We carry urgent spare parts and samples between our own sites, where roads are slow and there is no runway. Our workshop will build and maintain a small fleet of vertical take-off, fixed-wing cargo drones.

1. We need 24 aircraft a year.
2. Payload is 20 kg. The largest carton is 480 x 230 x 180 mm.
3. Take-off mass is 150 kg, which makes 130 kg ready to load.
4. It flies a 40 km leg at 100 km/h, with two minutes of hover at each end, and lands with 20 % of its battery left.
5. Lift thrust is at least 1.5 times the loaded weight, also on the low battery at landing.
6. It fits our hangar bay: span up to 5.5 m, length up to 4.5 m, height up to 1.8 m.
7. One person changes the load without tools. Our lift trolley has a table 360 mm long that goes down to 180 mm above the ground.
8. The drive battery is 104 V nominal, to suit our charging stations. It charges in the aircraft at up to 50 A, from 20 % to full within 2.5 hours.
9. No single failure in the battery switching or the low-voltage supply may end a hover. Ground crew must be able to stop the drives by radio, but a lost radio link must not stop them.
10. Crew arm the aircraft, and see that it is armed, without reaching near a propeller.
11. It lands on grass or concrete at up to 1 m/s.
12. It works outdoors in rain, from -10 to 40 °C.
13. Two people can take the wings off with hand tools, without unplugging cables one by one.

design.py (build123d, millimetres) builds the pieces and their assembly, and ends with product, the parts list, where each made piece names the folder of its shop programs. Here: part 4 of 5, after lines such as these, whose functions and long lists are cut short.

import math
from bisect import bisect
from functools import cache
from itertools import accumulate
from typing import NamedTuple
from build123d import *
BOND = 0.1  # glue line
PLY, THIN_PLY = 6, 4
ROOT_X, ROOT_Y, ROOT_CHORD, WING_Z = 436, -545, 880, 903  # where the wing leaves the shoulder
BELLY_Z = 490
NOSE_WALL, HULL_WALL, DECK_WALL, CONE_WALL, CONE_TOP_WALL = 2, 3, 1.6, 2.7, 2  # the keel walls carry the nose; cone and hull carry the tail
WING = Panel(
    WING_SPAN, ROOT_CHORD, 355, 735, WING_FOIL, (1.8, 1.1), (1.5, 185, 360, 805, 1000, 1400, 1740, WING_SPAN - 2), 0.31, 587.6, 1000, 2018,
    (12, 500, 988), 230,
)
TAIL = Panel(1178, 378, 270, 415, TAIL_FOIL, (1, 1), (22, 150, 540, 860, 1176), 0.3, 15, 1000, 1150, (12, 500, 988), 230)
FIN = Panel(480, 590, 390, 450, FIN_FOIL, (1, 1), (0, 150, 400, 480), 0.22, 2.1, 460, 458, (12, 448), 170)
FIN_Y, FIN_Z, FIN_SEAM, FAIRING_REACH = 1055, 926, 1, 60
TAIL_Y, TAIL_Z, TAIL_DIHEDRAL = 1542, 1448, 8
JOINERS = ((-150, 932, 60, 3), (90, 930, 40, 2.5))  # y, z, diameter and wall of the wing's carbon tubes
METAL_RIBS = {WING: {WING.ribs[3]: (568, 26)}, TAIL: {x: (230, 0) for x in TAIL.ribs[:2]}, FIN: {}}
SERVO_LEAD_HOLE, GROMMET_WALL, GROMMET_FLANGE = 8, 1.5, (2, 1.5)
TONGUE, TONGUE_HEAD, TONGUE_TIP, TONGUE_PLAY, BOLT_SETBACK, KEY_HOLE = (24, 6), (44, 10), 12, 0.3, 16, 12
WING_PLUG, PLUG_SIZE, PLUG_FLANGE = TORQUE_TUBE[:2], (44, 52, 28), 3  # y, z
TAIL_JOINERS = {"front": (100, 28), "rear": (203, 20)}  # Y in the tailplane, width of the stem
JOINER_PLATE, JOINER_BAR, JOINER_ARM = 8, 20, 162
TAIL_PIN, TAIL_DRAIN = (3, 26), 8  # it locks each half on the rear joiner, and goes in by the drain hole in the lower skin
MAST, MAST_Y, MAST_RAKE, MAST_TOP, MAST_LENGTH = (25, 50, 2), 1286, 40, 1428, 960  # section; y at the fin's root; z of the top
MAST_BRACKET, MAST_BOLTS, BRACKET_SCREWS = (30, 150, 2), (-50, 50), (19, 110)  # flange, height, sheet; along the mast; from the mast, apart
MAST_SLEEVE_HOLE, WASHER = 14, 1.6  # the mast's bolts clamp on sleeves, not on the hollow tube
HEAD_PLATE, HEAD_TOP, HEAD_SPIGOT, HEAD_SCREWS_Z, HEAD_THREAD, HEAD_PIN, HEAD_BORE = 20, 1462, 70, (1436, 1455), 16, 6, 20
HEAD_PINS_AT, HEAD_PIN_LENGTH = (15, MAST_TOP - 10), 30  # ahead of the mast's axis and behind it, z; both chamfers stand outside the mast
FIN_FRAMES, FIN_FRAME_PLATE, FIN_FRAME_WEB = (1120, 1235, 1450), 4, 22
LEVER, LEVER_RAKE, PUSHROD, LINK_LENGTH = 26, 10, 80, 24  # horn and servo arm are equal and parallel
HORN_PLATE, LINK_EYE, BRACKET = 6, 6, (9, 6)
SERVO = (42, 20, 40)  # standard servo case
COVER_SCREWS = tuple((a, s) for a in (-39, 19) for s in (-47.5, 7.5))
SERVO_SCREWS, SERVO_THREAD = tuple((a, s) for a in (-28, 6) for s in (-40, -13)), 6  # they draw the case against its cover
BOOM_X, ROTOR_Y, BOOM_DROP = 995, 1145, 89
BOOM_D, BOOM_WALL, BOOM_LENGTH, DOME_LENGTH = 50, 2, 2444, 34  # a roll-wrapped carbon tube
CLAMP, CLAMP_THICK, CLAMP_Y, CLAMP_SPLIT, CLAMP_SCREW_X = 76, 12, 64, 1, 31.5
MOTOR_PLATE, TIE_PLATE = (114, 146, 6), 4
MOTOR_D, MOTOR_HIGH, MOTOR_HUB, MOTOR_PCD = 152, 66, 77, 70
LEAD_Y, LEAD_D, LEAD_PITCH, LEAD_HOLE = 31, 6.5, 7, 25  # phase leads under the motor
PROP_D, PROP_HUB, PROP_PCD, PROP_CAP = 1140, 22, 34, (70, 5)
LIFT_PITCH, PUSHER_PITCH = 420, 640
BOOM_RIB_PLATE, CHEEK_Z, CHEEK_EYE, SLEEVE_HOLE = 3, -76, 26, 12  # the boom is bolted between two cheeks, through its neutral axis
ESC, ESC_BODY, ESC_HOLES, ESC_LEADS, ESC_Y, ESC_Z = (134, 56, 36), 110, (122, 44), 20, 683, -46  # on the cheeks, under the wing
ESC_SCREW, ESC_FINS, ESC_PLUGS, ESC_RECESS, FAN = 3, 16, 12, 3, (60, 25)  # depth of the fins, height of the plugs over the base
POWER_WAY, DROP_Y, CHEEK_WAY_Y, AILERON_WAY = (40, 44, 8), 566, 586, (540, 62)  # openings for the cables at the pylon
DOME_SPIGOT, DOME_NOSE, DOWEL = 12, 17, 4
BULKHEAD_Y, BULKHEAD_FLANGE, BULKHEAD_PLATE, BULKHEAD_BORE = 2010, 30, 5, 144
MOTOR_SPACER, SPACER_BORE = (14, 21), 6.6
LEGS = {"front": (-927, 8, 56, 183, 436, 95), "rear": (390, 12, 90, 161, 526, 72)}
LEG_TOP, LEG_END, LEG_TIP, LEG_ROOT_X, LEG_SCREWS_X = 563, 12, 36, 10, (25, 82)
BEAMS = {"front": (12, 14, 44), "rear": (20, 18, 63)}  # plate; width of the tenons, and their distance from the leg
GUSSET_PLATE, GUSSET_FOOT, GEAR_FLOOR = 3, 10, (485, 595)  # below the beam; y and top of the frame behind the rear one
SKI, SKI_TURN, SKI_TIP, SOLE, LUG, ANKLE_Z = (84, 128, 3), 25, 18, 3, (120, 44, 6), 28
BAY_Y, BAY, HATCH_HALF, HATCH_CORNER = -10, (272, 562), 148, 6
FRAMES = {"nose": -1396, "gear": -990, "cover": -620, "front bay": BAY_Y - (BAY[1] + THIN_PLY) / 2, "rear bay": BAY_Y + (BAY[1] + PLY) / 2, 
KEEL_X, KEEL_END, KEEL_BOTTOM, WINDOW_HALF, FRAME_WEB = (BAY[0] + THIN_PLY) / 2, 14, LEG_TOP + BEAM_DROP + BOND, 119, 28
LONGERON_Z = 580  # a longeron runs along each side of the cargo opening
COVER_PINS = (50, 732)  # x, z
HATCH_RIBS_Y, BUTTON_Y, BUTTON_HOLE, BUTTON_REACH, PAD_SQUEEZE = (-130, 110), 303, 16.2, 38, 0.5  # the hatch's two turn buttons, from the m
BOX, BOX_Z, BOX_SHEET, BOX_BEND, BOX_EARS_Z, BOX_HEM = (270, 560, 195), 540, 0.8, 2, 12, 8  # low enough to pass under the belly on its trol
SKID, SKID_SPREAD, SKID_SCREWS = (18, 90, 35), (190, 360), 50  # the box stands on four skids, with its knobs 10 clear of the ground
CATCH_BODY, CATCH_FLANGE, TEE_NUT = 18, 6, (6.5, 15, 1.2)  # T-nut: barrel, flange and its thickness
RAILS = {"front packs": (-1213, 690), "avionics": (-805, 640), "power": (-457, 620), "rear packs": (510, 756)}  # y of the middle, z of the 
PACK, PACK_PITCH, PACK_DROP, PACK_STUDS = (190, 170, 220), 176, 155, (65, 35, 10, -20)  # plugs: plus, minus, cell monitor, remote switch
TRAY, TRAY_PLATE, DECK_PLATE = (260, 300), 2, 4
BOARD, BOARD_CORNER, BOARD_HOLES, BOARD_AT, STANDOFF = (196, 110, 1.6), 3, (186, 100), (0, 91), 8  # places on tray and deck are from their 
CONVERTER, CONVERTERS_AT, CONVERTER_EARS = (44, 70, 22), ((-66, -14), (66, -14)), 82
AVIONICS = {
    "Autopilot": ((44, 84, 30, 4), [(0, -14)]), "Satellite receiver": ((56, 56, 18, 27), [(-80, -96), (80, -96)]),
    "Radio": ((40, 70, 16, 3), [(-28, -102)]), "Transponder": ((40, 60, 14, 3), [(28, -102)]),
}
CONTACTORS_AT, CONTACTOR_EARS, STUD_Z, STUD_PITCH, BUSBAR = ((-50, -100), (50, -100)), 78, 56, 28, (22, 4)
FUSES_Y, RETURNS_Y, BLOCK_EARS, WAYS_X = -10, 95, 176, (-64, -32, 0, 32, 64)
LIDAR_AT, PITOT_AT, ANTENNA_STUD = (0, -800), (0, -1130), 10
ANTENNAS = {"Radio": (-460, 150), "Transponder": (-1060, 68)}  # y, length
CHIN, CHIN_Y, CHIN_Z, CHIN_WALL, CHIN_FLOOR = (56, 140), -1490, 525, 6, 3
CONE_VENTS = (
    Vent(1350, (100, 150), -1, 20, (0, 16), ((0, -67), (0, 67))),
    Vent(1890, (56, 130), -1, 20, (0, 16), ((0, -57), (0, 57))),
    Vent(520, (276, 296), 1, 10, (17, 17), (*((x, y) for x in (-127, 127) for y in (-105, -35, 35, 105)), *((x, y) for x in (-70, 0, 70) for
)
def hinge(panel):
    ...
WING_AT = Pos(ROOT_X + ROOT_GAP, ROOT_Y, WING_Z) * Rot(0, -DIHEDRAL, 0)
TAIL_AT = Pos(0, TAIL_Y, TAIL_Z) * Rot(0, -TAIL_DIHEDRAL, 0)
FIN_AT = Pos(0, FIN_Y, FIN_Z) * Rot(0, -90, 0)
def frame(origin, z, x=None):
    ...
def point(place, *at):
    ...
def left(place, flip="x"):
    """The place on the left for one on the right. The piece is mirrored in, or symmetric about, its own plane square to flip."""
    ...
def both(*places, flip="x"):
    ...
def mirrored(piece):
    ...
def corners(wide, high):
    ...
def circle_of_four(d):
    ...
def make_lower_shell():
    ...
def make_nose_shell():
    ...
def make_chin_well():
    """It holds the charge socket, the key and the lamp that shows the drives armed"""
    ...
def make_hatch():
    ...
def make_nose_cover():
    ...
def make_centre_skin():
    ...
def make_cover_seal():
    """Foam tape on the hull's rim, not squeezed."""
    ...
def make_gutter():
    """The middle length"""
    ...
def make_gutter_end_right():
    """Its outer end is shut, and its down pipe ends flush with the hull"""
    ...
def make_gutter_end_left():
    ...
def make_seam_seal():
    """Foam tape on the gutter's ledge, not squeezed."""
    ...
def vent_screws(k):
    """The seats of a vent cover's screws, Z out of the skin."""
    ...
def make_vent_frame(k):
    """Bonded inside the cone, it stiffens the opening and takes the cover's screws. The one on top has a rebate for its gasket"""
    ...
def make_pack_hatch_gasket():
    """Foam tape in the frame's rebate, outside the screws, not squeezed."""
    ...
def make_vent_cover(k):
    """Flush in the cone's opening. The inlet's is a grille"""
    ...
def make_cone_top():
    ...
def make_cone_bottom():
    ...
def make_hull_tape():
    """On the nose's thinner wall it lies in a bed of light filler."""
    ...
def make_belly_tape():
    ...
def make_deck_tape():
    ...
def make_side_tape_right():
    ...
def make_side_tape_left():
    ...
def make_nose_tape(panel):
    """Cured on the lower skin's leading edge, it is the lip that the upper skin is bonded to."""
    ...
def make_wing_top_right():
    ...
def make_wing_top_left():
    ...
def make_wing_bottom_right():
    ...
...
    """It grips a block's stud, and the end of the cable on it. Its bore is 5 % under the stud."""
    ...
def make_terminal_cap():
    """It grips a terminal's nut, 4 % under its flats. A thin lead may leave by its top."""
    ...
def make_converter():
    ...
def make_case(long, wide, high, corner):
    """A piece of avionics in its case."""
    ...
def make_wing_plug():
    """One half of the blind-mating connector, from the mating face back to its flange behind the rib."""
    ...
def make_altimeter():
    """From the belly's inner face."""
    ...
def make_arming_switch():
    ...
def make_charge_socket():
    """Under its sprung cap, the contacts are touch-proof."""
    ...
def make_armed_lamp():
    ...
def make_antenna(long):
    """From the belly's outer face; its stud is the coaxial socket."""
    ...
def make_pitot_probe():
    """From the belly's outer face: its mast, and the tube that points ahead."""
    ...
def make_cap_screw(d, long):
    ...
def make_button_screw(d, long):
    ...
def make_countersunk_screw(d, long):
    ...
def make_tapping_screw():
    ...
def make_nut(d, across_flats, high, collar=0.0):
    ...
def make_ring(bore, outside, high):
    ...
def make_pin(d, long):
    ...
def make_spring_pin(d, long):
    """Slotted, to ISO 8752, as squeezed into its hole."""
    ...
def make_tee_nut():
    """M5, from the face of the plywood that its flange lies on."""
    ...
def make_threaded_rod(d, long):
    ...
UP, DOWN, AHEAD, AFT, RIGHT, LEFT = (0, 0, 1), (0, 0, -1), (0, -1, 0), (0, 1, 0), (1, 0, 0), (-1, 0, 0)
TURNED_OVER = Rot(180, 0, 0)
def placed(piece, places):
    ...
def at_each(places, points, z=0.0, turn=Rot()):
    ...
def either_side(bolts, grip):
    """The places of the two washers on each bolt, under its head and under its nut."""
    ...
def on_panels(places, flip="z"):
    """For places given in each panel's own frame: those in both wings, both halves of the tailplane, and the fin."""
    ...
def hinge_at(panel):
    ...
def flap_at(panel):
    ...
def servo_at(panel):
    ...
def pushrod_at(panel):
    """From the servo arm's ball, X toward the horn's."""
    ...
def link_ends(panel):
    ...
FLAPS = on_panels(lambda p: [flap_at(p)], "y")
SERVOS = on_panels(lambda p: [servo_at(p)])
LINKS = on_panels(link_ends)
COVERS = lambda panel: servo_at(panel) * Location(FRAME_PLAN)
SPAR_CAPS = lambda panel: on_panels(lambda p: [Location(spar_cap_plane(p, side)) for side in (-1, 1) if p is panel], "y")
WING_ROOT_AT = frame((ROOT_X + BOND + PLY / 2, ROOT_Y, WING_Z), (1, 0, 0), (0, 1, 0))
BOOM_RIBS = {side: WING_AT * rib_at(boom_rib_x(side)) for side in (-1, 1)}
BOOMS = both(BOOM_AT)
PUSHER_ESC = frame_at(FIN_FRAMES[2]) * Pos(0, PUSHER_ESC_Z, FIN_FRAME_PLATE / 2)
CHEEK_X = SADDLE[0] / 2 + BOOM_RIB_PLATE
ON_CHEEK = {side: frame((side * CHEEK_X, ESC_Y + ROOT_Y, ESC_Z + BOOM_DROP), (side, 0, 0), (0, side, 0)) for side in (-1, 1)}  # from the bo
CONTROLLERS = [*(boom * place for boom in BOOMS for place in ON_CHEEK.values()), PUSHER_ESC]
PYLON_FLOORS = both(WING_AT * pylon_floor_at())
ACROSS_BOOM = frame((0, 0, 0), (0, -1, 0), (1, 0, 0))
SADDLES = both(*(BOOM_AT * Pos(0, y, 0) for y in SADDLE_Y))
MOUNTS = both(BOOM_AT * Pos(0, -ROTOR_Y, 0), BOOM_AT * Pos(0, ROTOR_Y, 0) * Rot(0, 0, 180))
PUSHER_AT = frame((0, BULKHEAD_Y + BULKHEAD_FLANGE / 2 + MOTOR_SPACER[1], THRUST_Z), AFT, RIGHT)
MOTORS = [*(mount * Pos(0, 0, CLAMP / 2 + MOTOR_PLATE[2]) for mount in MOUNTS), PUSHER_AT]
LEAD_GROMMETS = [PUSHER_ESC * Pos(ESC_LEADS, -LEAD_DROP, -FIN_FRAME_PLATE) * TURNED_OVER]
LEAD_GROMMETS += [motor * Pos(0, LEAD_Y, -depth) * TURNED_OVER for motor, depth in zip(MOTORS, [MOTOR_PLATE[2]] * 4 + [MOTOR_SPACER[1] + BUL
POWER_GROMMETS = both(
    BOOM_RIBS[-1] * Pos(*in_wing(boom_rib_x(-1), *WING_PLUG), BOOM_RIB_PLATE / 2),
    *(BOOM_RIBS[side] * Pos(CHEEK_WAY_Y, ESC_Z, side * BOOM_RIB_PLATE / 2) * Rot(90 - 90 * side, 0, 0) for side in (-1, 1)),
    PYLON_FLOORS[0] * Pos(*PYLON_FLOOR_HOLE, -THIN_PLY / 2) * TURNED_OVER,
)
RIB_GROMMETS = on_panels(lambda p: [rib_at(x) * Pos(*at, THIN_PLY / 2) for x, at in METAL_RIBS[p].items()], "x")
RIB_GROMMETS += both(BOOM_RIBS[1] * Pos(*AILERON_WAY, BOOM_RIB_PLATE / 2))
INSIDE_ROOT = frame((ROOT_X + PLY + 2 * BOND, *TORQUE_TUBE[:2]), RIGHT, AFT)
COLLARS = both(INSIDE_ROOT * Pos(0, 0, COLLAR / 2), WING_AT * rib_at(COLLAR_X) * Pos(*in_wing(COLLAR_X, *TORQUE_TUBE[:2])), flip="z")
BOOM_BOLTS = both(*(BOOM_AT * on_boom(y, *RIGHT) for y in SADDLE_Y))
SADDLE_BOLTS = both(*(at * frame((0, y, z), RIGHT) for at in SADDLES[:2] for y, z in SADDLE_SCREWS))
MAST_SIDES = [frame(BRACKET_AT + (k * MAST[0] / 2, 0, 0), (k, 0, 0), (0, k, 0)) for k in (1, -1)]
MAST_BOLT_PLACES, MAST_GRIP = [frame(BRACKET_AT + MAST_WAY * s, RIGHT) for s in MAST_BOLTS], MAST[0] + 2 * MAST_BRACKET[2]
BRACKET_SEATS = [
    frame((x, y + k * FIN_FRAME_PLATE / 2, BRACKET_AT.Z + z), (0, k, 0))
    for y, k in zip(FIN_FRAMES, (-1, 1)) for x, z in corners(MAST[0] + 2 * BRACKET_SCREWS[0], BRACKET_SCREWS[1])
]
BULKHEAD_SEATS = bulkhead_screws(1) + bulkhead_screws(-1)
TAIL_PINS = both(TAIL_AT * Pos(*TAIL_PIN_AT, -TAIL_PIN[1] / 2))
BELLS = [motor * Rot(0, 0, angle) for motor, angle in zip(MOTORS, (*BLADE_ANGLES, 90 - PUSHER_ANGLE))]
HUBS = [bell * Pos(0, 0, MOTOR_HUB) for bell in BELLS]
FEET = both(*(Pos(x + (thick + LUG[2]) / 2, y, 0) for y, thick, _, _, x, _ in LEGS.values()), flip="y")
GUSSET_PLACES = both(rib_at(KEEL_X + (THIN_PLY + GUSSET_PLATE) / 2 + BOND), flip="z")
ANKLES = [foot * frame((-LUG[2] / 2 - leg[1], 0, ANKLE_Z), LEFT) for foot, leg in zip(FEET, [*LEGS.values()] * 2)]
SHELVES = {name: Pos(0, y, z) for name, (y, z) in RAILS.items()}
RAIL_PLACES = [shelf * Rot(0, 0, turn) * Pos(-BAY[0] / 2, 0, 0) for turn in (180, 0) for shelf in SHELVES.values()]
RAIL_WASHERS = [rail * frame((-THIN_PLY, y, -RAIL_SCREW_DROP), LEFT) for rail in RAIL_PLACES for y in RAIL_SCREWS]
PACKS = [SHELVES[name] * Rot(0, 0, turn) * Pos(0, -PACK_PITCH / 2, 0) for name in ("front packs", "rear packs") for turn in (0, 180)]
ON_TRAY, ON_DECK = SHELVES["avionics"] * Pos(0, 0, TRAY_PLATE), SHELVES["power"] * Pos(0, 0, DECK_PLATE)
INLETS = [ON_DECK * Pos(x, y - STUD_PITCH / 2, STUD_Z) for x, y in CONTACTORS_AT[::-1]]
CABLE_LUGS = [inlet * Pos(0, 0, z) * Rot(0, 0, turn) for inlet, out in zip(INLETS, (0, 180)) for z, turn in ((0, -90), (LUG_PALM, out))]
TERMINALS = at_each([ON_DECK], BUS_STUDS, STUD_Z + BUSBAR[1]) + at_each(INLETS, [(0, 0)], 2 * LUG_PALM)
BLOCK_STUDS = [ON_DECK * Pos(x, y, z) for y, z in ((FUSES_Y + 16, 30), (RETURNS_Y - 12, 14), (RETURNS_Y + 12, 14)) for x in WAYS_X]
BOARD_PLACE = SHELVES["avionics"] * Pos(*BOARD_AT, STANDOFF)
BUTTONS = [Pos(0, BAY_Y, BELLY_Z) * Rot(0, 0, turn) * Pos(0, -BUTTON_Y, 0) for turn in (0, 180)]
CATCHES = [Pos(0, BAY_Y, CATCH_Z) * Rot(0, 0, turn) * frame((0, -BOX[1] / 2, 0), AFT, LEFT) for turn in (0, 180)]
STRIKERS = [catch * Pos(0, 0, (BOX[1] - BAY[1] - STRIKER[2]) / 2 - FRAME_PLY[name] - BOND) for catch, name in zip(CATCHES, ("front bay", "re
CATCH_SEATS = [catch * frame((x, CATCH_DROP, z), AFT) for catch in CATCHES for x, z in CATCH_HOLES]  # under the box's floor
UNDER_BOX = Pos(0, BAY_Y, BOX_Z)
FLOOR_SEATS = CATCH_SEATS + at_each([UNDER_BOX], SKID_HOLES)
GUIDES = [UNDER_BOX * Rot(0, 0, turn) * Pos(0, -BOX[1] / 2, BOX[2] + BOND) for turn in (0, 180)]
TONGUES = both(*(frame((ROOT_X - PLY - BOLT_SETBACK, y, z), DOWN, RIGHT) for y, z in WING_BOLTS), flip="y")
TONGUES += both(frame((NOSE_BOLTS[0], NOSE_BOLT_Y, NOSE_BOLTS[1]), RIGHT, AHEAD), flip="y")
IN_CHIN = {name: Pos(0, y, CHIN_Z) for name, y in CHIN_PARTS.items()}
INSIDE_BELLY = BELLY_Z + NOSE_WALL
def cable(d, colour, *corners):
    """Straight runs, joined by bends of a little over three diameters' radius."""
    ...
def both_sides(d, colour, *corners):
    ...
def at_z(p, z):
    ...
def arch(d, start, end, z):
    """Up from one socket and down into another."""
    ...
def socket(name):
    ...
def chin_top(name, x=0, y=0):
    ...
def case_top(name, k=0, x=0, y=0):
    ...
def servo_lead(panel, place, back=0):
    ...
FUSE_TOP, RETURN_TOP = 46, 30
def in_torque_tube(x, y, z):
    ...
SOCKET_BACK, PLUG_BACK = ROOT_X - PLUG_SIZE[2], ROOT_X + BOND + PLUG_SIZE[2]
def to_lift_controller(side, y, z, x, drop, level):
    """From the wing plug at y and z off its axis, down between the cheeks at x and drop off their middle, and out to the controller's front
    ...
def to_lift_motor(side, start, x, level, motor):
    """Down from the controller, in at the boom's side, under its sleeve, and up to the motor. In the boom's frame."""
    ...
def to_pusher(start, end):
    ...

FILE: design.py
def sensor_leads():
    """Encoder and thermistor of each motor, beside its phase leads."""
    found, plug = [], (ESC_LEADS, ESC_RECESS - ESC[1] / 2, ESC_PLUGS + 5)
    for side, place in ON_CHEEK.items():
        in_boom = to_lift_motor(side, point(place, *plug), side * 9, -8, Vector(side * LEAD_PITCH, side * (ROTOR_Y - LEAD_Y), -3))
        found += [cable(3, "grey", *(point(boom, *p) for p in in_boom)) for boom in BOOMS]
    start, *way_aft = to_pusher(point(PUSHER_ESC, *plug), point(PUSHER_AT, 0, LEAD_Y, 0))
    return found + [cable(3, "grey", start, *(p - (0, 0, LEAD_PITCH) for p in way_aft))]


def bus_cables():
    """To each controller return, CAN and a pulse line; to each servo 24 V, return and its pulse; CAN from pack to pack."""
    found, wing = [], lambda *p: point(WING_AT, *p)
    for hand, k in (("right", 1), ("left", -1)):
        for name, d, lane, y, z in (("wing", 5, 220, 5, 694), ("aileron", 3, 228, -15, 686)):
            start, pin = socket(f"{hand} {name}"), in_torque_tube(k * SOCKET_BACK, y, 0)
            out = [(k * x, v, w) for x, v, w in ((150, start.Y - 14, z), (lane, start.Y - 14, 790), (lane, pin.Y, 790), (lane, pin.Y, pin.Z))]
            found.append(cable(d, "grey", start, at_z(start, z), *out, pin))
    for side in (-1, 1):
        found += both_sides(3, "grey", *to_lift_controller(side, -7 * side, 0, 7 * side, -15, -15))
    past_ribs = [wing(x + k * 12, *at) for x, at in ((boom_rib_x(1), AILERON_WAY), *METAL_RIBS[WING].items()) for k in (-1, 1)]
    found += both_sides(
        3, "grey", in_torque_tube(PLUG_BACK, -15, 0), in_torque_tube(BOOM_X - 90, -15, 0), in_torque_tube(BOOM_X - 50, -15, 18),
        in_torque_tube(BOOM_X + 15, -15, 18), *past_ribs, wing(1000, 625, 22), servo_lead(WING, WING_AT, 60), servo_lead(WING, WING_AT),
    )
    up_the_fin = lambda x, z: point(FIN_AT, *fin_leads(z - FIN_Z)) + (x, 0, 0)
    for k, (name, x) in enumerate((("left elevator", -3.2), ("rudder", 0), ("right elevator", 3.2), ("pusher", 0))):
        start, lane = socket(name), 4 * k - 115
        trunk = [
            start, at_z(start, 730 + 6 * k), (lane, -650, 745 + 6 * k), (lane, -600, 812), (lane, 100, 812), (lane + 24, 250, 850), (lane + 24, 720, 850),
            (lane + 38, 1060, 822), (lane + 38, FIN_FRAMES[1] + 20, 822),
        ]
        into_fin = [(x, FIN_FRAMES[2] - 50, 834), up_the_fin(x, 834)]
        if name == "pusher":
            end = point(PUSHER_ESC, -ESC_BODY / 2, 22, ESC_PLUGS)
            found.append(cable(3, "grey", *trunk, end + (-16, -60, 0), end + (-16, 0, 0), end))
        elif name == "rudder":
            past_rib, below = up_the_fin(x, FIN_Z + FIN.ribs[1] + 14), servo_lead(FIN, FIN_AT, 22)
            found.append(cable(3, "grey", *trunk, *into_fin, past_rib, below, servo_lead(FIN, FIN_AT)))
        else:
            hand, hole = lambda p: Vector(math.copysign(p.X, x), p.Y, p.Z), METAL_RIBS[TAIL][TAIL.ribs[0]]
            in_tail = [point(TAIL_AT, v, *hole) for v in (abs(x), 172)] + [servo_lead(TAIL, TAIL_AT, 60), servo_lead(TAIL, TAIL_AT)]
            found.append(cable(3, "grey", *trunk, *into_fin, up_the_fin(x, MAST_TOP - 6), *map(hand, in_tail)))
    plugs = [point(pack, PACK_STUDS[2], 0, PACK[2] - PACK_DROP + 16) for pack in PACKS]
    found += [arch(3, plugs[0], plugs[1], plugs[0].Z + 14), arch(3, plugs[2], plugs[3], plugs[2].Z + 14), arch(3, socket("packs"), plugs[1], plugs[1].Z + 20)]
    return found + [cable(3, "black", plugs[1], at_z(plugs[1], 815), (18, -590, 815), (18, -500, 854), at_z(plugs[2], 854), plugs[2])]


def beside_packs(start, x, z):
    """Up from the chin, and aft through the nose frame beside the front packs."""
    return [start, at_z(start, z), (x, FRAMES["nose"] - 20, z)]


def key_cables():
    """From each pack's remote switch to a pole of its own on the key."""
    found, gap = [], FRAMES["gear"] - 20
    for pack in PACKS:
        plug = point(pack, PACK_STUDS[3], 0, PACK[2] - PACK_DROP + 16)
        k = math.copysign(1, plug.X)
        if plug.Y < gap:
            y, lane, over = -8, k * 112, [(k * 112, gap, 790), at_z(plug, 790)]
        else:
            y, lane, over = 8, k * 104, [(k * 104, gap, 822), (k * 24, -590, 822), (k * 24, -500, 854), at_z(plug, 854)]
        found.append(cable(3, "black", *beside_packs(chin_top("key", 3 * k, y), lane, 604), (lane, gap, 604), *over, plug))
    return found


def charge_cables():
    """Two fused cores to the packs' side of the contactors, and the return."""
    found = []
    for d, colour, x, z, y, level, depth in ((7, "red", 102, 612, FUSES_Y, 22, 28), (6, "black", 111, 622, RETURNS_Y, 8, 22)):
        end, gap = point(ON_DECK, WAYS_X[4] + 8, y - depth, level), FRAMES["cover"]
        aft = [(x, gap - 38, z), (x, gap - 4, 648), (x, end.Y - 46, 648), end - (0, 14, 0), end]
        found.append(cable(d, colour, *beside_packs(chin_top("socket", x - 106.5), x, z), *aft))
    return found

def avionics_cables():
    found, front = [], RAILS["avionics"][0] - TRAY[1] / 2 - 10
    under_gear = lambda x, z: [(x, FRAMES["gear"] - 6.5, z), (x, FRAMES["gear"] - 6.5, 550), Vector(x, front - 4, 550)]
    for k, side, (x, y) in zip((-1, 1), ("left", "right"), CONVERTERS_AT):
        top = lambda dx, dy: point(ON_TRAY, x + dx, y + dy, CONVERTER[2])
        feed, back = point(ON_DECK, k * 22, FUSES_Y - 16, 30), point(ON_DECK, 0, RETURNS_Y - 12, RETURN_TOP)
        found += [
            arch(3, top(-8, -20), feed, 770 + 2 * k),
            arch(3, top(8, -20), back + (2 * k, 0, 0), 782),
            arch(4, top(0, 2), socket(f"{side} converter"), 682),
        ]
        inlet, fuse = point(INLETS[k < 0], 0, 0, 16), point(ON_DECK, k * 44, FUSES_Y - 16, 30)
        found.append(cable(5, "red", inlet, inlet + (0, 0, 18), at_z(fuse, inlet.Z + 18), fuse))
        coil = point(ON_DECK, k * (CONTACTORS_AT[1][0] + 22), CONTACTORS_AT[1][1], STUD_Z - 4)
        found.append(arch(3, socket(f"{side} coil"), coil, 722 + 3 * k))
        key, lane, gap = socket(f"{side} key"), k * 116, FRAMES["gear"] + 14
        found.append(cable(3, "black", *beside_packs(chin_top("key", 6 * k), lane, 634), (lane, gap, 634), (lane, gap, 676), at_z(key, 676), key))
        found.append(arch(5, case_top("Autopilot", 0, 11 * k, 24), socket("autopilot" if k < 0 else "autopilot spare"), 690))
        found.append(arch(3, case_top("Satellite receiver", k > 0), case_top("Autopilot", 0, 14 * k, -24), 690))
        name = "Radio" if k < 0 else "Transponder"
        found.append(arch(3, case_top(name, 0, -8 * k, 12), case_top("Autopilot", 0, 6 * k, -34), 684))
        found.append(arch(3, case_top("Radio", 0, 6 * k, 24), socket(f"{side} radio"), 706))
        antenna = Vector(0, ANTENNAS[name][0], BELLY_Z + 14)
        from_belly = [at_z(antenna, 606), Vector(-28, front, 606)] if k < 0 else [at_z(antenna, 520), *under_gear(28, 520)]
        found.append(cable(3, "black", antenna, *from_belly, at_z(from_belly[-1], 676), at_z(case_top(name, 0, 0, -12), 676), case_top(name, 0, 0, -12)))
    from_altimeter = [(*LIDAR_AT, INSIDE_BELLY + 30), (*LIDAR_AT, 612), Vector(-3, front, 612)]
    from_pitot = [(*PITOT_AT, BELLY_Z + 14), (*PITOT_AT, 526), *under_gear(3, 526)]
    for x, start in ((-3, from_altimeter), (3, from_pitot)):
        end = case_top("Autopilot", 0, x, -10)
        found.append(cable(3, "black", *start, at_z(start[-1], 698), at_z(end, 698), end))
    found.append(arch(3, case_top("Transponder", 0, 6, 12), socket("transponder"), 706))
    lamp, gap = socket("lamp"), FRAMES["gear"] + 14
    return found + [cable(3, "black", *beside_packs(chin_top("lamp"), -104, 618), (-104, gap, 618), (-104, gap, 714), at_z(lamp, 714), lamp)]


if __name__ == "__main__":
    ribs = lambda panel, k: on_panels(lambda p: [rib_at(p.ribs[k])] if p is panel else [])
    only = lambda panel, place: on_panels(lambda p: [place(p)] if p is panel else [])
    beside_servo = lambda panel: hinge_at(panel) * Pos(0, 0, servo_rib_s(panel))
    vent_seats = [seat for k in range(len(CONE_VENTS)) for seat in vent_screws(k)]
    assembly = Compound(children=[
        Pos() * make_lower_shell(),  # Lower shell-1
        Pos() * make_nose_shell(),  # Nose shell-1
        Pos() * make_centre_skin(),  # Centre skin-1
        Pos() * make_nose_cover(),  # Nose cover-1
        Pos() * make_cone_bottom(),  # Cone bottom-1
        Pos() * make_cone_top(),  # Cone top-1
        Pos() * make_cover_seal(),  # Cover seal-1
        Pos() * make_gutter(),  # Gutter-1
        Pos() * make_gutter_end_right(),  # Gutter end right-1
        Pos() * make_gutter_end_left(),  # Gutter end left-1
        Pos() * make_seam_seal(),  # Seam seal-1
        Pos() * make_vent_frame(0),  # Inlet frame-1
        Pos() * make_vent_cover(0),  # Inlet grille-1
        Pos() * make_vent_frame(1),  # Hand hole frame-1
        Pos() * make_vent_cover(1),  # Hand hole cover-1
        Pos() * make_vent_frame(2),  # Pack hatch frame-1
        Pos() * make_pack_hatch_gasket(),  # Pack hatch gasket-1
        Pos() * make_vent_cover(2),  # Pack hatch-1
        *placed(make_tapping_screw(), vent_seats),  # Vent screw
        Pos() * make_hull_tape(),  # Hull tape-1
        Pos() * make_belly_tape(),  # Belly tape-1
        Pos() * make_deck_tape(),  # Deck tape-1
        Pos() * make_side_tape_right(),  # Side tape right-1
        Pos() * make_side_tape_left(),  # Side tape left-1
        frame_at(FRAMES["nose"]) * make_frame("nose"),  # Nose frame-1
        frame_at(FRAMES["gear"]) * make_frame("gear"),  # Gear frame-1
        frame_at(FRAMES["cover"]) * make_frame("cover"),  # Cover frame-1
        frame_at(FRAMES["front bay"]) * make_frame("front bay"),  # Front bay frame-1
        frame_at(FRAMES["rear bay"]) * make_frame("rear bay"),  # Rear bay frame-1
        frame_at(FRAMES["aft"]) * make_frame("aft"),  # Aft frame-1
        frame_at(FRAMES["cone"]) * make_frame("cone"),  # Cone frame-1
        frame_at(GEAR_FLOOR[0]) * make_gear_floor(),  # Gear floor-1
        frame_at(FIN_FRAMES[0]) * make_fin_frame(0),  # Front fin frame-1
        frame_at(FIN_FRAMES[1]) * make_fin_frame(1),  # Middle fin frame-1
        frame_at(FIN_FRAMES[2]) * make_fin_frame(2),  # Rear fin frame-1
        BULKHEAD_AT * make_bulkhead(),  # Bulkhead-1
        *placed(make_button_screw(5, 12), BULKHEAD_SEATS),  # Bulkhead screw
        *placed(make_keel_wall(), both(rib_at(KEEL_X), flip="z")),  # Keel wall
        *placed(make_bay_longeron(), both(Pos(0, 0, LONGERON_Z), flip="z")),  # Bay longeron
        *placed(make_shoulder_rib(), both(rib_at(ROOT_X - PLY / 2), flip="z")),  # Shoulder rib
        Pos(0, *JOINERS[0][:2]) * Rot(0, 90, 0) * make_joiner_tube(0),  # Main joiner tube-1
        Pos(0, *JOINERS[1][:2]) * Rot(0, 90, 0) * make_joiner_tube(1),  # Rear joiner tube-1
        frame_at(former_y("nose")) * make_cover_former("nose"),  # Front former-1
        frame_at(former_y("cover")) * make_cover_former("cover"),  # Rear former-1
        *placed(make_pin(6, 16), both(frame((COVER_PINS[0], former_y("nose") - PLY / 2, COVER_PINS[1]), AFT))),  # Cover pin
        *placed(make_tongue(), at_each(TONGUES, [(0, 0)], -TONGUE[1] / 2)),  # Tongue
        *placed(make_tongue_lug(), at_each(TONGUES, [(0, 0)], TONGUE[1] / 2)),  # Tongue lug
        *placed(make_cap_screw(6, 12), at_each(TONGUES[:4], [(0, 0)], TONGUE[1])),  # Wing bolt
        *placed(make_cap_screw(6, 12), at_each(TONGUES[4:], [(0, 0)], TONGUE[1])),  # Nose bolt
        # Legs
        Pos(0, LEGS["front"][0], LEG_TOP + BEAMS["front"][0] / 2) * make_gear_beam("front"),  # Gear beam-1
        Pos(0, LEGS["rear"][0], LEG_TOP + BEAMS["rear"][0] / 2) * make_gear_beam("rear"),  # Rear gear beam-1
        *placed(make_gear_gusset("front"), GUSSET_PLACES),  # Front gear gusset
        *placed(make_gear_gusset("rear"), GUSSET_PLACES),  # Gear gusset
        *placed(make_leg("front"), both(Pos(0, LEGS["front"][0], 0), flip="y")),  # Front leg
        *placed(make_leg("rear"), both(Pos(0, LEGS["rear"][0], 0), flip="y")),  # Rear leg
        *placed(make_cap_screw(8, 20), both(*(Pos(x, LEGS["front"][0], LEG_TOP + BEAMS["front"][0]) for x in LEG_SCREWS_X))),  # Leg screw
        *placed(make_cap_screw(8, 35), both(*(Pos(x, LEGS["rear"][0], LEG_TOP + BEAMS["rear"][0]) for x in LEG_SCREWS_X))),  # Rear leg screw
        *placed(make_ski(), at_each(FEET, [(0, 0)], SOLE)),  # Ski
        *placed(make_sole(), at_each(FEET, [(0, 0)], SOLE / 2)),  # Sole
        *placed(make_foot_lug(), at_each(FEET, [(0, 0)], SOLE + SKI[2], rib_at(0))),  # Foot lug
        *placed(make_button_screw(8, 25), ANKLES[::2]),  # Front ankle bolt
        *placed(make_button_screw(8, 30), ANKLES[1::2]),  # Rear ankle bolt
        *placed(make_nut(8, 13, 6.8, 2.4), [foot * frame((LUG[2] / 2, 0, ANKLE_Z), RIGHT) for foot in FEET]),  # Ankle nut
        # Cargo bay
        Pos() * make_hatch(),  # Hatch-1
        frame_at(HATCH_RIBS_Y[0]) * make_hatch_rib(0),  # Front hatch rib-1
        frame_at(HATCH_RIBS_Y[1]) * make_hatch_rib(1),  # Rear hatch rib-1
        HINGE_AT * make_hinge_leaf(True),  # Hatch leaf-1
        HINGE_AT * make_hinge_leaf(False),  # Belly leaf-1
        HINGE_AT * make_hatch_pin(),  # Hatch pin-1
        *placed(make_button_barrel(), BUTTONS),  # Button barrel
        *placed(make_turn_button(), BUTTONS),  # Turn button
        *placed(make_button_pad(), at_each(BUTTONS, [BUTTON_PAD], PAD_SQUEEZE - 3, TURNED_OVER)),  # Button pad
        *placed(make_nut(16, 24, 8), at_each(BUTTONS, [(0, 0)], HULL_WALL)),  # Button nut
        *placed(make_catch_case(), CATCHES),  # Catch case
        *placed(make_catch_bolt(), CATCHES),  # Catch bolt
        *placed(make_tee_nut(), at_each(FLOOR_SEATS, [(0, 0)], BOX_SHEET + BOND + THIN_PLY)),  # Tee nut
        *placed(make_cap_screw(5, 12), at_each(CATCH_SEATS, [(0, 0)], -CATCH_FLANGE, TURNED_OVER)),  # Catch screw
        *placed(make_box_skid(), at_each([UNDER_BOX], corners(*SKID_SPREAD))),  # Box skid
        *placed(make_cap_screw(5, 12), at_each([UNDER_BOX], SKID_HOLES, -CATCH_FLANGE, TURNED_OVER)),  # Skid screw
        *placed(make_box_guide(), GUIDES),  # Box guide
        UNDER_BOX * make_cargo_box(),  # Cargo box-1
        *placed(make_box_end(), [Pos(0, 0, BOX_Z) * frame_at(BAY_Y + k * (BOX[1] - PLY) / 2) for k in (-1, 1)]),  # Box end
        Pos(0, BAY_Y, BOX_Z + BOX_SHEET + BOND + THIN_PLY / 2) * make_box_floor(),  # Box floor-1
        *placed(make_striker(), STRIKERS),  # Striker
        # Supply and avionics
        *placed(make_rail(), RAIL_PLACES),  # Rail
        *placed(make_ring(5.3, 15, 1.2), RAIL_WASHERS),  # Rail washer
        *placed(make_button_screw(5, 12), at_each(RAIL_WASHERS, [(0, 0)], 1.2)),  # Rail screw
        *placed(make_battery_pack(), PACKS),  # Battery pack
        *placed(make_cap_screw(5, 10), at_each(PACKS, PACK_SCREWS, 5) + at_each([ON_TRAY, ON_DECK], TRAY_SCREWS)),  # Shelf screw
        ON_DECK * Pos(0, 0, -DECK_PLATE / 2) * make_power_deck(),  # Power deck-1
        *placed(make_contactor(), at_each([ON_DECK], CONTACTORS_AT)),  # Contactor
        ON_DECK * Pos(0, FUSES_Y, 0) * make_fuse_block(),  # Fuse block-1
        ON_DECK * Pos(0, RETURNS_Y, 0) * make_return_block(),  # Return block-1
        *placed(make_button_screw(5, 16), at_each([ON_DECK], DECK_SCREWS, 5)),  # Deck screw
        *placed(make_nut(5, 8, 4.7, 1.5), at_each([ON_DECK], DECK_SCREWS, -DECK_PLATE, TURNED_OVER)),  # Deck nut
        ON_DECK * Pos(0, 0, STUD_Z + BUSBAR[1] / 2) * make_busbar(),  # Busbar-1
        *placed(make_cable_lug(), CABLE_LUGS),  # Cable lug
        *placed(make_nut(8, 13, 6.8, 2.4), TERMINALS),  # Terminal nut
        *placed(make_terminal_cap(), TERMINALS),  # Terminal cap
        *placed(make_stud_boot(), BLOCK_STUDS),  # Stud boot
        ON_TRAY * Pos(0, 0, -TRAY_PLATE / 2) * make_avionics_tray(),  # Avionics tray-1
        *placed(make_ring(3, 4.2, STANDOFF), at_each([SHELVES["avionics"]], BOARD_SCREWS)),  # Standoff
        BOARD_PLACE * make_supply_board(),  # Supply board-1
        *placed(make_button_screw(3, 6), at_each([BOARD_PLACE], BOARD_POSTS, BOARD[2])),  # Board screw
        *placed(make_converter(), at_each([ON_TRAY], CONVERTERS_AT)),  # Converter
        *placed(make_cap_screw(4, 12), at_each([ON_TRAY], CONVERTER_SCREWS, 3)),  # Converter screw
        *placed(make_nut(4, 7, 3.2, 1.8), at_each([ON_TRAY], CONVERTER_SCREWS, -TRAY_PLATE, TURNED_OVER)),  # Converter nut
        *placed(make_case(*AVIONICS["Autopilot"][0]), at_each([ON_TRAY], AVIONICS["Autopilot"][1])),  # Autopilot
        *placed(make_case(*AVIONICS["Satellite receiver"][0]), at_each([ON_TRAY], AVIONICS["Satellite receiver"][1])),  # Satellite receiver
        *placed(make_case(*AVIONICS["Radio"][0]), at_each([ON_TRAY], AVIONICS["Radio"][1])),  # Radio
        *placed(make_case(*AVIONICS["Transponder"][0]), at_each([ON_TRAY], AVIONICS["Transponder"][1])),  # Transponder
        Pos(*LIDAR_AT, INSIDE_BELLY + BOND) * make_altimeter(),  # Altimeter-1
        Pos() * make_chin_well(),  # Chin well-1
        IN_CHIN["socket"] * make_charge_socket(),  # Charge socket-1
        IN_CHIN["key"] * make_arming_switch(),  # Arming switch-1
        IN_CHIN["lamp"] * make_armed_lamp(),  # Armed lamp-1
        *placed(make_nut(20, 30, 10), at_each(IN_CHIN.values(), [(0, 0)], -CHIN_FLOOR, TURNED_OVER)),  # Arming nut
        Pos(0, ANTENNAS["Radio"][0], BELLY_Z - BOND) * make_antenna(ANTENNAS["Radio"][1]),  # Radio antenna-1
        Pos(0, ANTENNAS["Transponder"][0], BELLY_Z - BOND) * make_antenna(ANTENNAS["Transponder"][1]),  # Transponder antenna-1
        Pos(*PITOT_AT, BELLY_Z - BOND) * make_pitot_probe(),  # Pitot probe-1
        *placed(make_wing_plug(), both(frame((ROOT_X, *WING_PLUG), LEFT, AFT))),  # Wing socket
        # Wings
        WING_AT * make_wing_top_right(),  # Wing top right-1
        left(WING_AT) * make_wing_top_left(),  # Wing top left-1
        WING_AT * make_wing_bottom_right(),  # Wing bottom right-1
        left(WING_AT) * make_wing_bottom_left(),  # Wing bottom left-1
        *placed(make_rib(WING, 0), both(WING_ROOT_AT, flip="z")),  # Wing root rib
        *placed(make_rib(WING, 1), ribs(WING, 1)),  # Wing inner rib
        *placed(make_rib(WING, 2), ribs(WING, 2)),  # Wing rib A
        *placed(make_rib(WING, 3), ribs(WING, 3)),  # Wing rib B
        *placed(make_rib(WING, 4), ribs(WING, 4)),  # Wing rib C
        *placed(make_rib(WING, 5), ribs(WING, 5)),  # Wing rib D
        *placed(make_rib(WING, 6), ribs(WING, 6)),  # Wing rib E
        *placed(make_rib(WING, 7), ribs(WING, 7)),  # Wing tip rib
        WING_AT * make_nose_tape(WING),  # Wing tape right-1
        left(WING_AT) * mirrored(make_nose_tape(WING)),  # Wing tape left-1
        *placed(make_socket_tube(0), both(frame((ROOT_X + 2 * BOND, *JOINERS[0][:2]), RIGHT))),  # Main socket tube
        *placed(make_socket_tube(1), both(frame((ROOT_X + 2 * BOND, *JOINERS[1][:2]), RIGHT))),  # Rear socket tube
        *placed(make_torque_tube(), both(INSIDE_ROOT)),  # Torque tube
        *placed(make_collar(), COLLARS),  # Collar
        *placed(make_boom_rib(-1), both(BOOM_RIBS[-1], flip="z")),  # Inner boom rib
        *placed(make_boom_rib(1), both(BOOM_RIBS[1], flip="z")),  # Outer boom rib
        *placed(make_main_spar(WING), only(WING, spar_at)),  # Wing main spar
        *placed(make_spar_doubler(), only(WING, lambda p: spar_at(p) * Pos(0, 0, sum(DOUBLER_FACES) / 2))),  # Spar doubler
        *placed(make_cleat(WING, 0), both(WING_AT * cleat_at(0), flip="z")),  # Inner cleat
        *placed(make_cleat(WING, 1), both(WING_AT * cleat_at(1), flip="z")),  # Outer cleat
        *placed(make_spar_cap(WING), SPAR_CAPS(WING)),  # Wing spar cap
        *placed(make_rear_spar(WING), only(WING, rear_spar_at)),  # Wing rear spar
        *placed(make_wing_plug(), both(frame((ROOT_X + BOND, *WING_PLUG), RIGHT, AFT))),  # Wing plug
        *placed(make_pylon_floor(), PYLON_FLOORS),  # Pylon floor
        *placed(make_grommet(*POWER_WAY, BOOM_RIB_PLATE), POWER_GROMMETS),  # Power grommet
        *placed(make_grommet(LEAD_HOLE, LEAD_HOLE, 0, BULKHEAD_PLATE), LEAD_GROMMETS),  # Lead grommet
        *placed(make_grommet(SERVO_LEAD_HOLE, SERVO_LEAD_HOLE, 0, THIN_PLY), RIB_GROMMETS),  # Rib grommet
        # Fin and tailplane
        MAST_AT * make_mast(),  # Mast-1
        *placed(make_mast_bracket(), MAST_SIDES),  # Mast bracket
        *placed(make_spacer(*MAST_SLEEVE), at_each(MAST_BOLT_PLACES, [(0, 0)], -MAST[0] / 2)),  # Mast sleeve
        *placed(make_ring(8.4, 16, WASHER), either_side(MAST_BOLT_PLACES, MAST_GRIP)),  # Mast washer
        *placed(make_cap_screw(8, 45), at_each(MAST_BOLT_PLACES, [(0, 0)], MAST_GRIP / 2 + WASHER)),  # Mast bolt
        *placed(make_nut(8, 13, 6.8, 2.4), at_each(MAST_BOLT_PLACES, [(0, 0)], -MAST_GRIP / 2 - WASHER, TURNED_OVER)),  # Mast nut
        *placed(make_button_screw(5, 16), BRACKET_SEATS),  # Bracket screw
        *placed(make_nut(5, 8, 4.7, 1.5), at_each(BRACKET_SEATS, [(0, 0)], -FIN_FRAME_PLATE - MAST_BRACKET[2], TURNED_OVER)),  # Bracket nut

        rib_at(0) * make_mast_head(),  # Mast head-1
        *placed(make_spring_pin(HEAD_PIN, HEAD_PIN_LENGTH), [frame((-HEAD_PIN_LENGTH / 2, *at), RIGHT) for at in HEAD_PINS]),  # Head pin
        *placed(make_cap_screw(6, 20), [frame((0, y + k * JOINER_PLATE, z), (0, k, 0)) for y, k in zip(HEAD_FACES, (-1, 1)) for z in HEAD_SCREWS_Z]),  # Head screw
        FIN_AT * make_nose_tape(FIN),  # Fin tape-1
        *placed(make_nose_tape(TAIL), both(TAIL_AT, flip="z")),  # Tail tape
        FIN_AT * make_fin_skin_right(),  # Fin skin right-1
        FIN_AT * make_fin_skin_left(),  # Fin skin left-1
        *placed(make_rib(FIN, 0), ribs(FIN, 0)),  # Fin root rib
        *placed(make_rib(FIN, 1), ribs(FIN, 1)),  # Fin rib A
        *placed(make_rib(FIN, 2), ribs(FIN, 2)),  # Fin rib B
        *placed(make_rib(FIN, 3), ribs(FIN, 3)),  # Fin top rib
        *placed(make_main_spar(FIN), only(FIN, spar_at)),  # Fin main spar
        *placed(make_rear_spar(FIN), only(FIN, rear_spar_at)),  # Fin rear spar
        FIN_AT * make_fin_shoe(-1),  # Fin shoe right-1
        FIN_AT * make_fin_shoe(1),  # Fin shoe left-1
        FIN_AT * make_fin_cap(-1),  # Fin cap right-1
        FIN_AT * make_fin_cap(1),  # Fin cap left-1
        Pos(0, 0, TAIL_Z) * frame_at(TAIL_Y + TAIL_JOINERS["front"][0]) * make_tail_joiner("front"),  # Front tail joiner-1
        Pos(0, 0, TAIL_Z) * frame_at(TAIL_Y + TAIL_JOINERS["rear"][0]) * make_tail_joiner("rear"),  # Rear tail joiner-1
        TAIL_AT * make_tail_top_right(),  # Tail top right-1
        left(TAIL_AT) * make_tail_top_left(),  # Tail top left-1
        TAIL_AT * make_tail_bottom_right(),  # Tail bottom right-1
        left(TAIL_AT) * make_tail_bottom_left(),  # Tail bottom left-1
        *placed(make_rib(TAIL, 0), ribs(TAIL, 0)),  # Tail root rib
        *placed(make_rib(TAIL, 1), ribs(TAIL, 1)),  # Tail rib A
        *placed(make_rib(TAIL, 2), ribs(TAIL, 2)),  # Tail rib B
        *placed(make_rib(TAIL, 3), ribs(TAIL, 3)),  # Tail rib C
        *placed(make_rib(TAIL, 4), ribs(TAIL, 4)),  # Tail tip rib
        *placed(make_main_spar(TAIL), only(TAIL, spar_at)),  # Tail main spar
        *placed(make_tail_doubler(1), only(TAIL, lambda p: spar_at(p) * Pos(0, 0, tail_doubler_middle(1)))),  # Front tail doubler
        *placed(make_tail_doubler(-1), only(TAIL, lambda p: spar_at(p) * Pos(0, 0, tail_doubler_middle(-1)))),  # Rear tail doubler
        *placed(make_cleat(TAIL, 0), both(*(TAIL_AT * place for place in tail_cleats_at()), flip="z")),  # Tail cleat
        *placed(make_spring_pin(*TAIL_PIN), TAIL_PINS),  # Tail pin
        *placed(make_spar_cap(TAIL), SPAR_CAPS(TAIL)),  # Tail spar cap
        *placed(make_rear_spar(TAIL), only(TAIL, rear_spar_at)),  # Tail rear spar
        # Control surfaces
        *placed(make_flap_skin(WING), FLAPS[:4]),  # Flap skin
        FLAPS[4] * make_flap_skin(FIN),  # Rudder skin-1
        *placed(make_edge_strip(WING), FLAPS[:4]),  # Flap edge strip
        FLAPS[4] * make_edge_strip(FIN),  # Rudder edge strip-1
        *placed(make_hinge_rod(WING), FLAPS[:4]),  # Flap hinge rod
        FLAPS[4] * make_hinge_rod(FIN),  # Rudder hinge rod-1
        *placed(make_hinge_block(), on_panels(lambda p: [flap_at(p) * Pos(0, 0, s) for s in p.hinges])),  # Hinge block
        *placed(make_hinge_bracket(), on_panels(lambda p: [hinge_at(p) * Pos(0, 0, s) for s in p.hinges])),  # Hinge bracket
        *placed(make_horn(), on_panels(lambda p: [flap_at(p) * Pos(0, 0, p.horn)])),  # Horn
        *placed(make_servo_rib(WING), only(WING, beside_servo)),  # Wing servo rib
        *placed(make_servo_rib(TAIL), only(TAIL, beside_servo)),  # Tail servo rib
        *placed(make_servo_rib(FIN), only(FIN, beside_servo)),  # Fin servo rib
        *placed(make_servo_frame_right(), SERVOS[::2]),  # Servo frame right
        *placed(make_servo_frame_left(), SERVOS[1::2]),  # Servo frame left
        *placed(make_servo_case(), on_panels(lambda p: [servo_at(p)], "y")),  # Servo case
        *placed(make_servo_arm(), on_panels(lambda p: [servo_at(p) * Rot(0, 0, LEVER_RAKE - hinge(p).pitch)], "x")),  # Servo arm
        *placed(make_servo_cover(), on_panels(lambda p: [COVERS(p) * Pos(0, 0, 0.5)])),  # Servo cover
        *placed(make_tapping_screw(), on_panels(lambda p: at_each([COVERS(p)], COVER_SCREWS, 1), "x")),  # Tapping screw
        *placed(make_button_screw(3, 6), on_panels(lambda p: at_each([COVERS(p)], SERVO_SCREWS, 1), "x")),  # Servo screw with thread lock
        *placed(make_link_ball(), LINKS),  # Link ball
        *placed(make_link_eye(), LINKS),  # Link eye
        *placed(make_threaded_rod(4, 50), on_panels(lambda p: [pushrod_at(p) * frame((15, 0, 0), LEFT)], "x")),  # Pushrod
        *placed(make_nut(4, 7, 3.2), [end * frame((LINK_LENGTH, 0, 0), RIGHT) for end in LINKS]),  # Pushrod nut
        *placed(make_button_screw(3, 12), on_panels(lambda p: at_each(link_ends(p), [(0, 0)], LINK_EYE / 2), "x")),  # Link screw
        # Booms and drives
        *placed(make_boom(), BOOMS),  # Boom
        *placed(make_dome(), [mount * frame((0, ROTOR_Y - BOOM_LENGTH / 2, 0), AHEAD) for mount in MOUNTS]),  # Dome
        *placed(make_spacer(*BOOM_SLEEVE), at_each(BOOM_BOLTS, [(0, 0)], -BOOM_SLEEVE[1] / 2)),  # Boom sleeve
        *placed(make_boom_grommet(), [boom * place for boom in BOOMS for place in BOOM_LEADS]),  # Boom grommet
        *placed(make_saddle(), [at * ACROSS_BOOM for at in SADDLES]),  # Saddle
        *placed(make_ring(8.4, 16, WASHER), either_side(BOOM_BOLTS, 2 * CHEEK_X)),  # Boom washer
        *placed(make_cap_screw(8, 75), at_each(BOOM_BOLTS, [(0, 0)], CHEEK_X + WASHER)),  # Boom bolt
        *placed(make_nut(8, 13, 6.8, 2.4), at_each(BOOM_BOLTS, [(0, 0)], -CHEEK_X - WASHER, TURNED_OVER)),  # Boom nut
        *placed(make_ring(6.4, 12, WASHER), either_side(SADDLE_BOLTS, 2 * CHEEK_X)),  # Saddle washer
        *placed(make_cap_screw(6, 75), at_each(SADDLE_BOLTS, [(0, 0)], CHEEK_X + WASHER)),  # Saddle bolt
        *placed(make_nut(6, 10, 5.2, 1.8), at_each(SADDLE_BOLTS, [(0, 0)], -CHEEK_X - WASHER, TURNED_OVER)),  # Saddle nut
        *placed(make_clamp_half(), [mount * Pos(0, y, 0) * ACROSS_BOOM * Rot(0, 0, turn) for mount in MOUNTS for turn in (0, 180) for y in (CLAMP_Y, -CLAMP_Y)]),  # Clamp half
        *placed(make_spring_pin(DOWEL, 16), at_each(MOUNTS, [(0, CLAMP_Y)], -CLAMP / 2)),  # Mount pin
        *placed(make_motor_plate(), at_each(MOUNTS, [(0, 0)], (CLAMP + MOTOR_PLATE[2]) / 2)),  # Motor plate
        *placed(make_tie_plate(), at_each(MOUNTS, [(0, 0)], -(CLAMP + TIE_PLATE) / 2)),  # Tie plate
        *placed(make_cap_screw(5, 85), at_each(MOUNTS, CLAMP_SCREWS, -CLAMP / 2 - TIE_PLATE, TURNED_OVER)),  # Clamp screw
        *placed(make_motor_base(), MOTORS),  # Motor base
        *placed(make_motor_winding(), MOTORS),  # Motor winding
        *placed(make_motor_bearing(), [motor * Pos(0, 0, z) for motor in MOTORS for z in BEARINGS_Z]),  # Motor bearing
        *placed(make_motor_bell(), BELLS),  # Motor bell
        *placed(make_cap_screw(6, 16), at_each(MOTORS[:4], circle_of_four(MOTOR_PCD), -MOTOR_PLATE[2], TURNED_OVER)),  # Motor screw
        *placed(make_spacer(*MOTOR_SPACER, SPACER_BORE), at_each([PUSHER_AT], circle_of_four(MOTOR_PCD), -MOTOR_SPACER[1])),  # Motor spacer
        *placed(make_cap_screw(6, 35), at_each([PUSHER_AT], circle_of_four(MOTOR_PCD), -MOTOR_SPACER[1] - BULKHEAD_PLATE, TURNED_OVER)),  # Pusher screw
        *placed(make_propeller(1, LIFT_PITCH), [HUBS[1], HUBS[2]]),  # Anticlockwise propeller
        *placed(make_propeller(-1, LIFT_PITCH), [HUBS[0], HUBS[3]]),  # Clockwise propeller
        HUBS[4] * Pos(0, 0, PROP_HUB) * TURNED_OVER * make_propeller(1, PUSHER_PITCH),  # Pusher propeller-1
        *placed(make_propeller_cap(), at_each(HUBS, [(0, 0)], PROP_HUB)),  # Propeller cap
        *placed(make_countersunk_screw(5, 40), at_each(HUBS, circle_of_four(PROP_PCD), PROP_HUB + PROP_CAP[1])),  # Propeller screw
        *placed(make_controller(), CONTROLLERS),  # Motor controller
        *placed(make_controller_fan(), at_each(CONTROLLERS, [(0, 0)], ESC[2])),  # Controller fan
        *placed(make_cap_screw(ESC_SCREW, 6), at_each(CONTROLLERS, esc_holes(), 3)),  # Controller screw
    ])

    def n(name, *numbers):
        return [f"{name}-{k}" for k in numbers]

    def run(name, group, size):
        """The copies of one piece in one of several like groups."""
        return n(name, *range(group * size + 1, group * size + size + 1))

    def put(copies, side=None, travel=0):
        step = {"put": [copies] if isinstance(copies, str) else copies}
        return {**step, "from": [round(v, 5) for v in side], "travel": travel} if side else step

    def led(copies, *moves):
        """A way in of several straight moves, from the place outward."""
        return {**put(copies), "path": [[round(v, 3) for v in move] for move in moves]}

    def group(name, side, travel, *steps):
        return [{"group": name, "steps": list(steps)}, put("@" + name, side, travel)]

    def bolted(name, k, count, side, travel, back):
        """One of several like groups of bolts: each with a washer from one side, and a washer and its nut from the other."""
        washers, far = run(f"{name} washer", k, 2 * count), -Vector(side)
        return [
            put(washers[::2], side, 10), put(run(f"{name} bolt", k, count), side, travel), put(washers[1::2], far, back), put(run(f"{name} nut", k, count), far, back),
        ]

    def glued(one, *others):
        return [[one, other, "glue"] for other in others]

    GREEN, WHITE, METAL, PRIMED, ANODISED = "#4c8a3c paint", "#dcdcde paint", "#8a8c96 paint", "#b4b6ba paint", "#c4c6ca anodised aluminium"
    ASA, WOOD, NYLON, ALU, HARD_ALU, SOFT_ALU = "ASA", "plywood", "PA12", "aluminium 6061-T6", "aluminium 7075-T6", "aluminium 5052-H32"
    made = {
        (ASA, GREEN): ("Lower shell", "Nose shell", "Nose cover", "Cone bottom", "Cone top", "Hatch", "Wing bottom right", "Wing bottom left"),
        (ASA, WHITE): (
            "Centre skin", "Wing top right", "Wing top left",
            *(f"Fin {part} {hand}" for part in ("skin", "shoe", "cap") for hand in ("right", "left")), "Tail top right", "Tail top left",
            "Tail bottom right", "Tail bottom left",
        ),
        (WOOD, "birch"): (
            *(f"{name.capitalize()} frame" for name in FRAMES), "Gear floor", "Keel wall", "Bay longeron", "Shoulder rib", "Front former", "Rear former",
            "Front hatch rib", "Rear hatch rib", "Box end", "Box floor", "Wing root rib", "Wing inner rib", *(f"Wing rib {k}" for k in "ACDE"), "Collar",
            "Spar doubler", "Front tail doubler", "Rear tail doubler", "Tail rib B", "Tail rib C", "Fin rib A", "Fin rib B",
            *(f"{panel} {part}" for panel in ("Wing", "Tail", "Fin") for part in ("main spar", "servo rib")),
        ),
        (WOOD, WHITE): ("Wing tip rib", "Tail tip rib", "Wing rear spar", "Tail rear spar", "Fin rear spar"),
        (WOOD, GREEN): ("Pylon floor",),
        (WOOD, "dark grey paint"): ("Fin root rib", "Fin top rib"),
        (NYLON, GREEN): ("Hatch leaf", "Belly leaf", "Inlet grille", "Hand hole cover", "Pack hatch", "Chin well"),
        (NYLON, "light grey plastic"): (
            "Hinge block", "Servo frame right", "Servo frame left", "Inlet frame", "Hand hole frame", "Pack hatch frame", "Gutter", "Gutter end right",
            "Gutter end left", "Box skid", "Box guide",
        ),
        (ALU, "aluminium"): ("Rail", "Horn", "Hinge bracket", "Saddle", "Motor spacer", "Tongue", "Tongue lug", "Flap edge strip", "Rudder edge strip"),
        (ALU, ANODISED): ("Front fin frame", "Middle fin frame", "Rear fin frame", "Bulkhead", "Front gear gusset", "Gear gusset", "Mast", "Mast head", "Mast sleeve"),
        (ALU, "#8a8c96 anodised aluminium"): ("Clamp half", "Motor plate", "Tie plate", "Propeller cap"),
        (HARD_ALU, PRIMED): (
            "Inner boom rib", "Outer boom rib", "Wing rib B", "Tail root rib", "Tail rib A", "Front tail joiner", "Rear tail joiner", "Gear beam", "Rear gear beam",
        ),
        (HARD_ALU, ANODISED): ("Boom sleeve",),
        (HARD_ALU, "#74767c paint"): ("Front leg", "Rear leg"),
        (SOFT_ALU, WHITE): ("Flap skin", "Rudder skin"),
        (SOFT_ALU, METAL): ("Ski", "Foot lug"),
        (SOFT_ALU, "aluminium"): ("Servo cover", "Cargo box", "Avionics tray"),
        (SOFT_ALU, ANODISED): ("Inner cleat", "Outer cleat", "Tail cleat", "Mast bracket"),
        ("stainless steel 304", "stainless steel"): ("Flap hinge rod", "Rudder hinge rod", "Hatch pin"),
        ("stainless steel 420", "stainless steel"): ("Striker",),
        ("ABS", "#e6e6e8 plastic"): ("Dome",),
        ("acetal (POM)", "black plastic"): ("Power deck",),
        ("copper", "orange paint"): ("Busbar",),
        ("rubber EPDM", "black rubber"): ("Sole",),
        ("FR4", "green plastic"): ("Supply board",),
    }
    pieces = {
        name: {"folder": name.lower().replace(" ", "_"), "material": material, "finish": finish} for (material, finish), names in made.items() for name in names
    }

    # Every screw in a tapped hole, and each pushrod nut, goes in with medium thread lock.
    standard = {
        "Cover pin": "ISO2338 6x16", "Vent screw": "TAPPING 2.9x9.5", "Button pad": "FOOT 10x3", "Standoff": "STANDOFF M3x8", "Pushrod": "ROD M4x50",
        "Tapping screw": "TAPPING 2.9x9.5", "Wing bolt": "ISO4762 M6x12", "Nose bolt": "ISO4762 M6x12", "Leg screw": "ISO4762 M8x20",
        "Rear leg screw": "ISO4762 M8x35", "Shelf screw": "ISO4762 M5x10", "Boom bolt": "ISO4762 M8x75", "Saddle bolt": "ISO4762 M6x75",
        "Mast bolt": "ISO4762 M8x45", "Head screw": "ISO4762 M6x20", "Motor screw": "ISO4762 M6x16", "Pusher screw": "ISO4762 M6x35",
        "Controller screw": "ISO4762 M3x6", "Converter screw": "ISO4762 M4x12", "Front ankle bolt": "ISO7380 M8x25", "Rear ankle bolt": "ISO7380 M8x30",
        "Rail screw": "ISO7380 M5x12", "Deck screw": "ISO7380 M5x16", "Bracket screw": "ISO7380 M5x16", "Catch screw": "ISO4762 M5x12",
        "Board screw": "ISO7380 M3x6", "Link screw": "ISO7380 M3x12", "Clamp screw": "ISO4762 M5x85", "Propeller screw": "ISO10642 M5x40",
        "Ankle nut": "ISO7040 M8", "Boom nut": "ISO7040 M8", "Mast nut": "ISO7040 M8", "Terminal nut": "ISO7040 M8", "Deck nut": "ISO7040 M5",
        "Bracket nut": "ISO7040 M5", "Converter nut": "ISO10511 M4", "Saddle nut": "ISO7040 M6", "Button nut": "ISO4035 M16x1.5",
        "Arming nut": "ISO4035 M20x1.5", "Pushrod nut": "ISO4032 M4", "Bulkhead screw": "ISO7380 M5x12", "Skid screw": "ISO4762 M5x12",
        "Mast washer": "ISO7089 M8", "Boom washer": "ISO7089 M8", "Saddle washer": "ISO7089 M6", "Servo screw with thread lock": "ISO7380 M3x6",
    }
    pieces |= {name: {"bought": size} for name, size in standard.items()}
    # What bears on the cheeks in the open is zinc plated, and goes in wet with jointing compound.
    for name in (f"{joined} {part}" for joined in ("Boom", "Saddle") for part in ("bolt", "washer", "nut")):
        pieces[name]["finish"] = "zinc steel"
    pieces["Bulkhead screw"]["finish"] = GREEN

    def thread(d, pitch, start, end, male=False):
        return {"male": male, "d": d, "pitch": pitch, "from": list(start), "to": list(end)}

    def bought(name, what, material, finish, grams, *threads):
        pieces[name] = {"bought": what, "material": material, "finish": finish, "grams": grams, **({"threads": list(threads)} if threads else {})}

    MOTOR = "brushless outrunner motor 152 x 66, stator 138 x 50, 104 V, 34 N m, 50 N m and 20 kW peak, with encoder and thermistor"
    SERVO_UNIT = "sealed brushless servo 24 V 35 W, 5 N m, steel gears"
    LINK, PLUG = "ball link M4 with flanged 3 mm ball", "blind-mating connector, 150 V, 4 x 200 A and 12 signal pins"
    BUTTON, PLUNGER = "quarter-turn button M16 with friction spring", "flanged indexing plunger with rest position, pin 8, 14 mm throw"
    CONTROLLER = "sealed motor controller 150 V 170 A, 250 A peak, own logic supply, isolated CAN and pulse inputs, with its 60 mm fan of 6 W"
    bought(
        "Motor base", MOTOR, "aluminium", "#34363a anodised aluminium", 350,
        *(thread(6, 1, (x, y, 0), (x, y, MOTOR_THREAD)) for x, y in circle_of_four(MOTOR_PCD)),
    )
    bought("Motor winding", MOTOR, "copper", "copper", 2200)
    bought("Motor bearing", MOTOR, "steel", "steel", 68)
    bought(
        "Motor bell", MOTOR, "steel", "#9a9e9c anodised aluminium", 1110,
        *(thread(5, 0.8, (x, y, MOTOR_HUB), (x, y, MOTOR_HUB - HUB_THREAD)) for x, y in circle_of_four(PROP_PCD)),
    )
    for name, what in (
        ("Anticlockwise propeller", "45 x 16.5 inch, anticlockwise"), ("Clockwise propeller", "45 x 16.5 inch, clockwise"),
        ("Pusher propeller", "45 x 25 inch, pusher"),
    ):
        bought(name, f"carbon propeller {what}", "carbon fibre", "#2c2d2f plastic", 420)
    bought("Motor controller", CONTROLLER, "aluminium", "black anodised aluminium", 560)
    bought("Controller fan", CONTROLLER, "PBT-GF30", "black plastic", 70)
    bought(
        "Servo case", SERVO_UNIT, "aluminium", "black anodised aluminium", 95,
        *(thread(3, 0.5, (a, k * SERVO[1] / 2, s), (a, k * (SERVO[1] / 2 - SERVO_THREAD), s)) for a, s in SERVO_SCREWS for k in (-1, 1)),
    )
    bought("Servo arm", SERVO_UNIT, "aluminium", "aluminium", 8, thread(3, 0.5, (0, -LEVER, HORN_PLATE / 2), (0, -LEVER, -HORN_PLATE / 2)))
    bought("Link ball", LINK, "steel", "steel", 1)
    bought("Link eye", LINK, "PA6", "black plastic", 1, thread(4, 0.7, (LINK_LENGTH, 0, 0), (LINK_LENGTH - 12, 0, 0)))
    bought("Button barrel", BUTTON, "PA6", "black plastic", 5, thread(16, 1.5, (0, 0, 0), (0, 0, 15), True))
    bought("Turn button", BUTTON, "PA6", "black plastic", 8)
    bought("Catch case", PLUNGER, "aluminium", "aluminium", 45)
    bought("Catch bolt", PLUNGER, "stainless steel", "stainless steel", 33)
    bought("Boom", "roll-wrapped carbon tube 50 x 2, outer ply of glass, 2444 long, cross-drilled and painted", "carbon fibre", WHITE, 1140)
    bought("Main joiner tube", "carbon tube 60 x 3, 2500 long", "carbon fibre", "black plastic", 2080)
    bought("Rear joiner tube", "carbon tube 40 x 2.5, 2500 long", "carbon fibre", "black plastic", 1140)
    bought("Main socket tube", "carbon sleeve for a 60 mm wing tube, outer ply of glass, 1 thick, 824 long", "carbon fibre", "black plastic", 245)
    bought("Rear socket tube", "carbon sleeve for a 40 mm wing tube, outer ply of glass, 1 thick, 824 long", "carbon fibre", "black plastic", 165)
    bought("Torque tube", "carbon tube 80 x 2, wound at 45 degrees, 522 long", "carbon fibre", "black plastic", 395)
    for name, grams in (
        ("Belly tape", 45), ("Deck tape", 24), ("Side tape right", 80), ("Side tape left", 80), ("Wing tape right", 105), ("Wing tape left", 105),
        ("Hull tape", 72), ("Tail tape", 50), ("Fin tape", 26),
    ):
        bought(name, "glass fabric tape 50 wide, two plies laid in epoxy", "fabric", "light grey plastic", grams)
    bought("Wing spar cap", "pultruded carbon strip 20 x 2", "carbon fibre", "black plastic", 94)
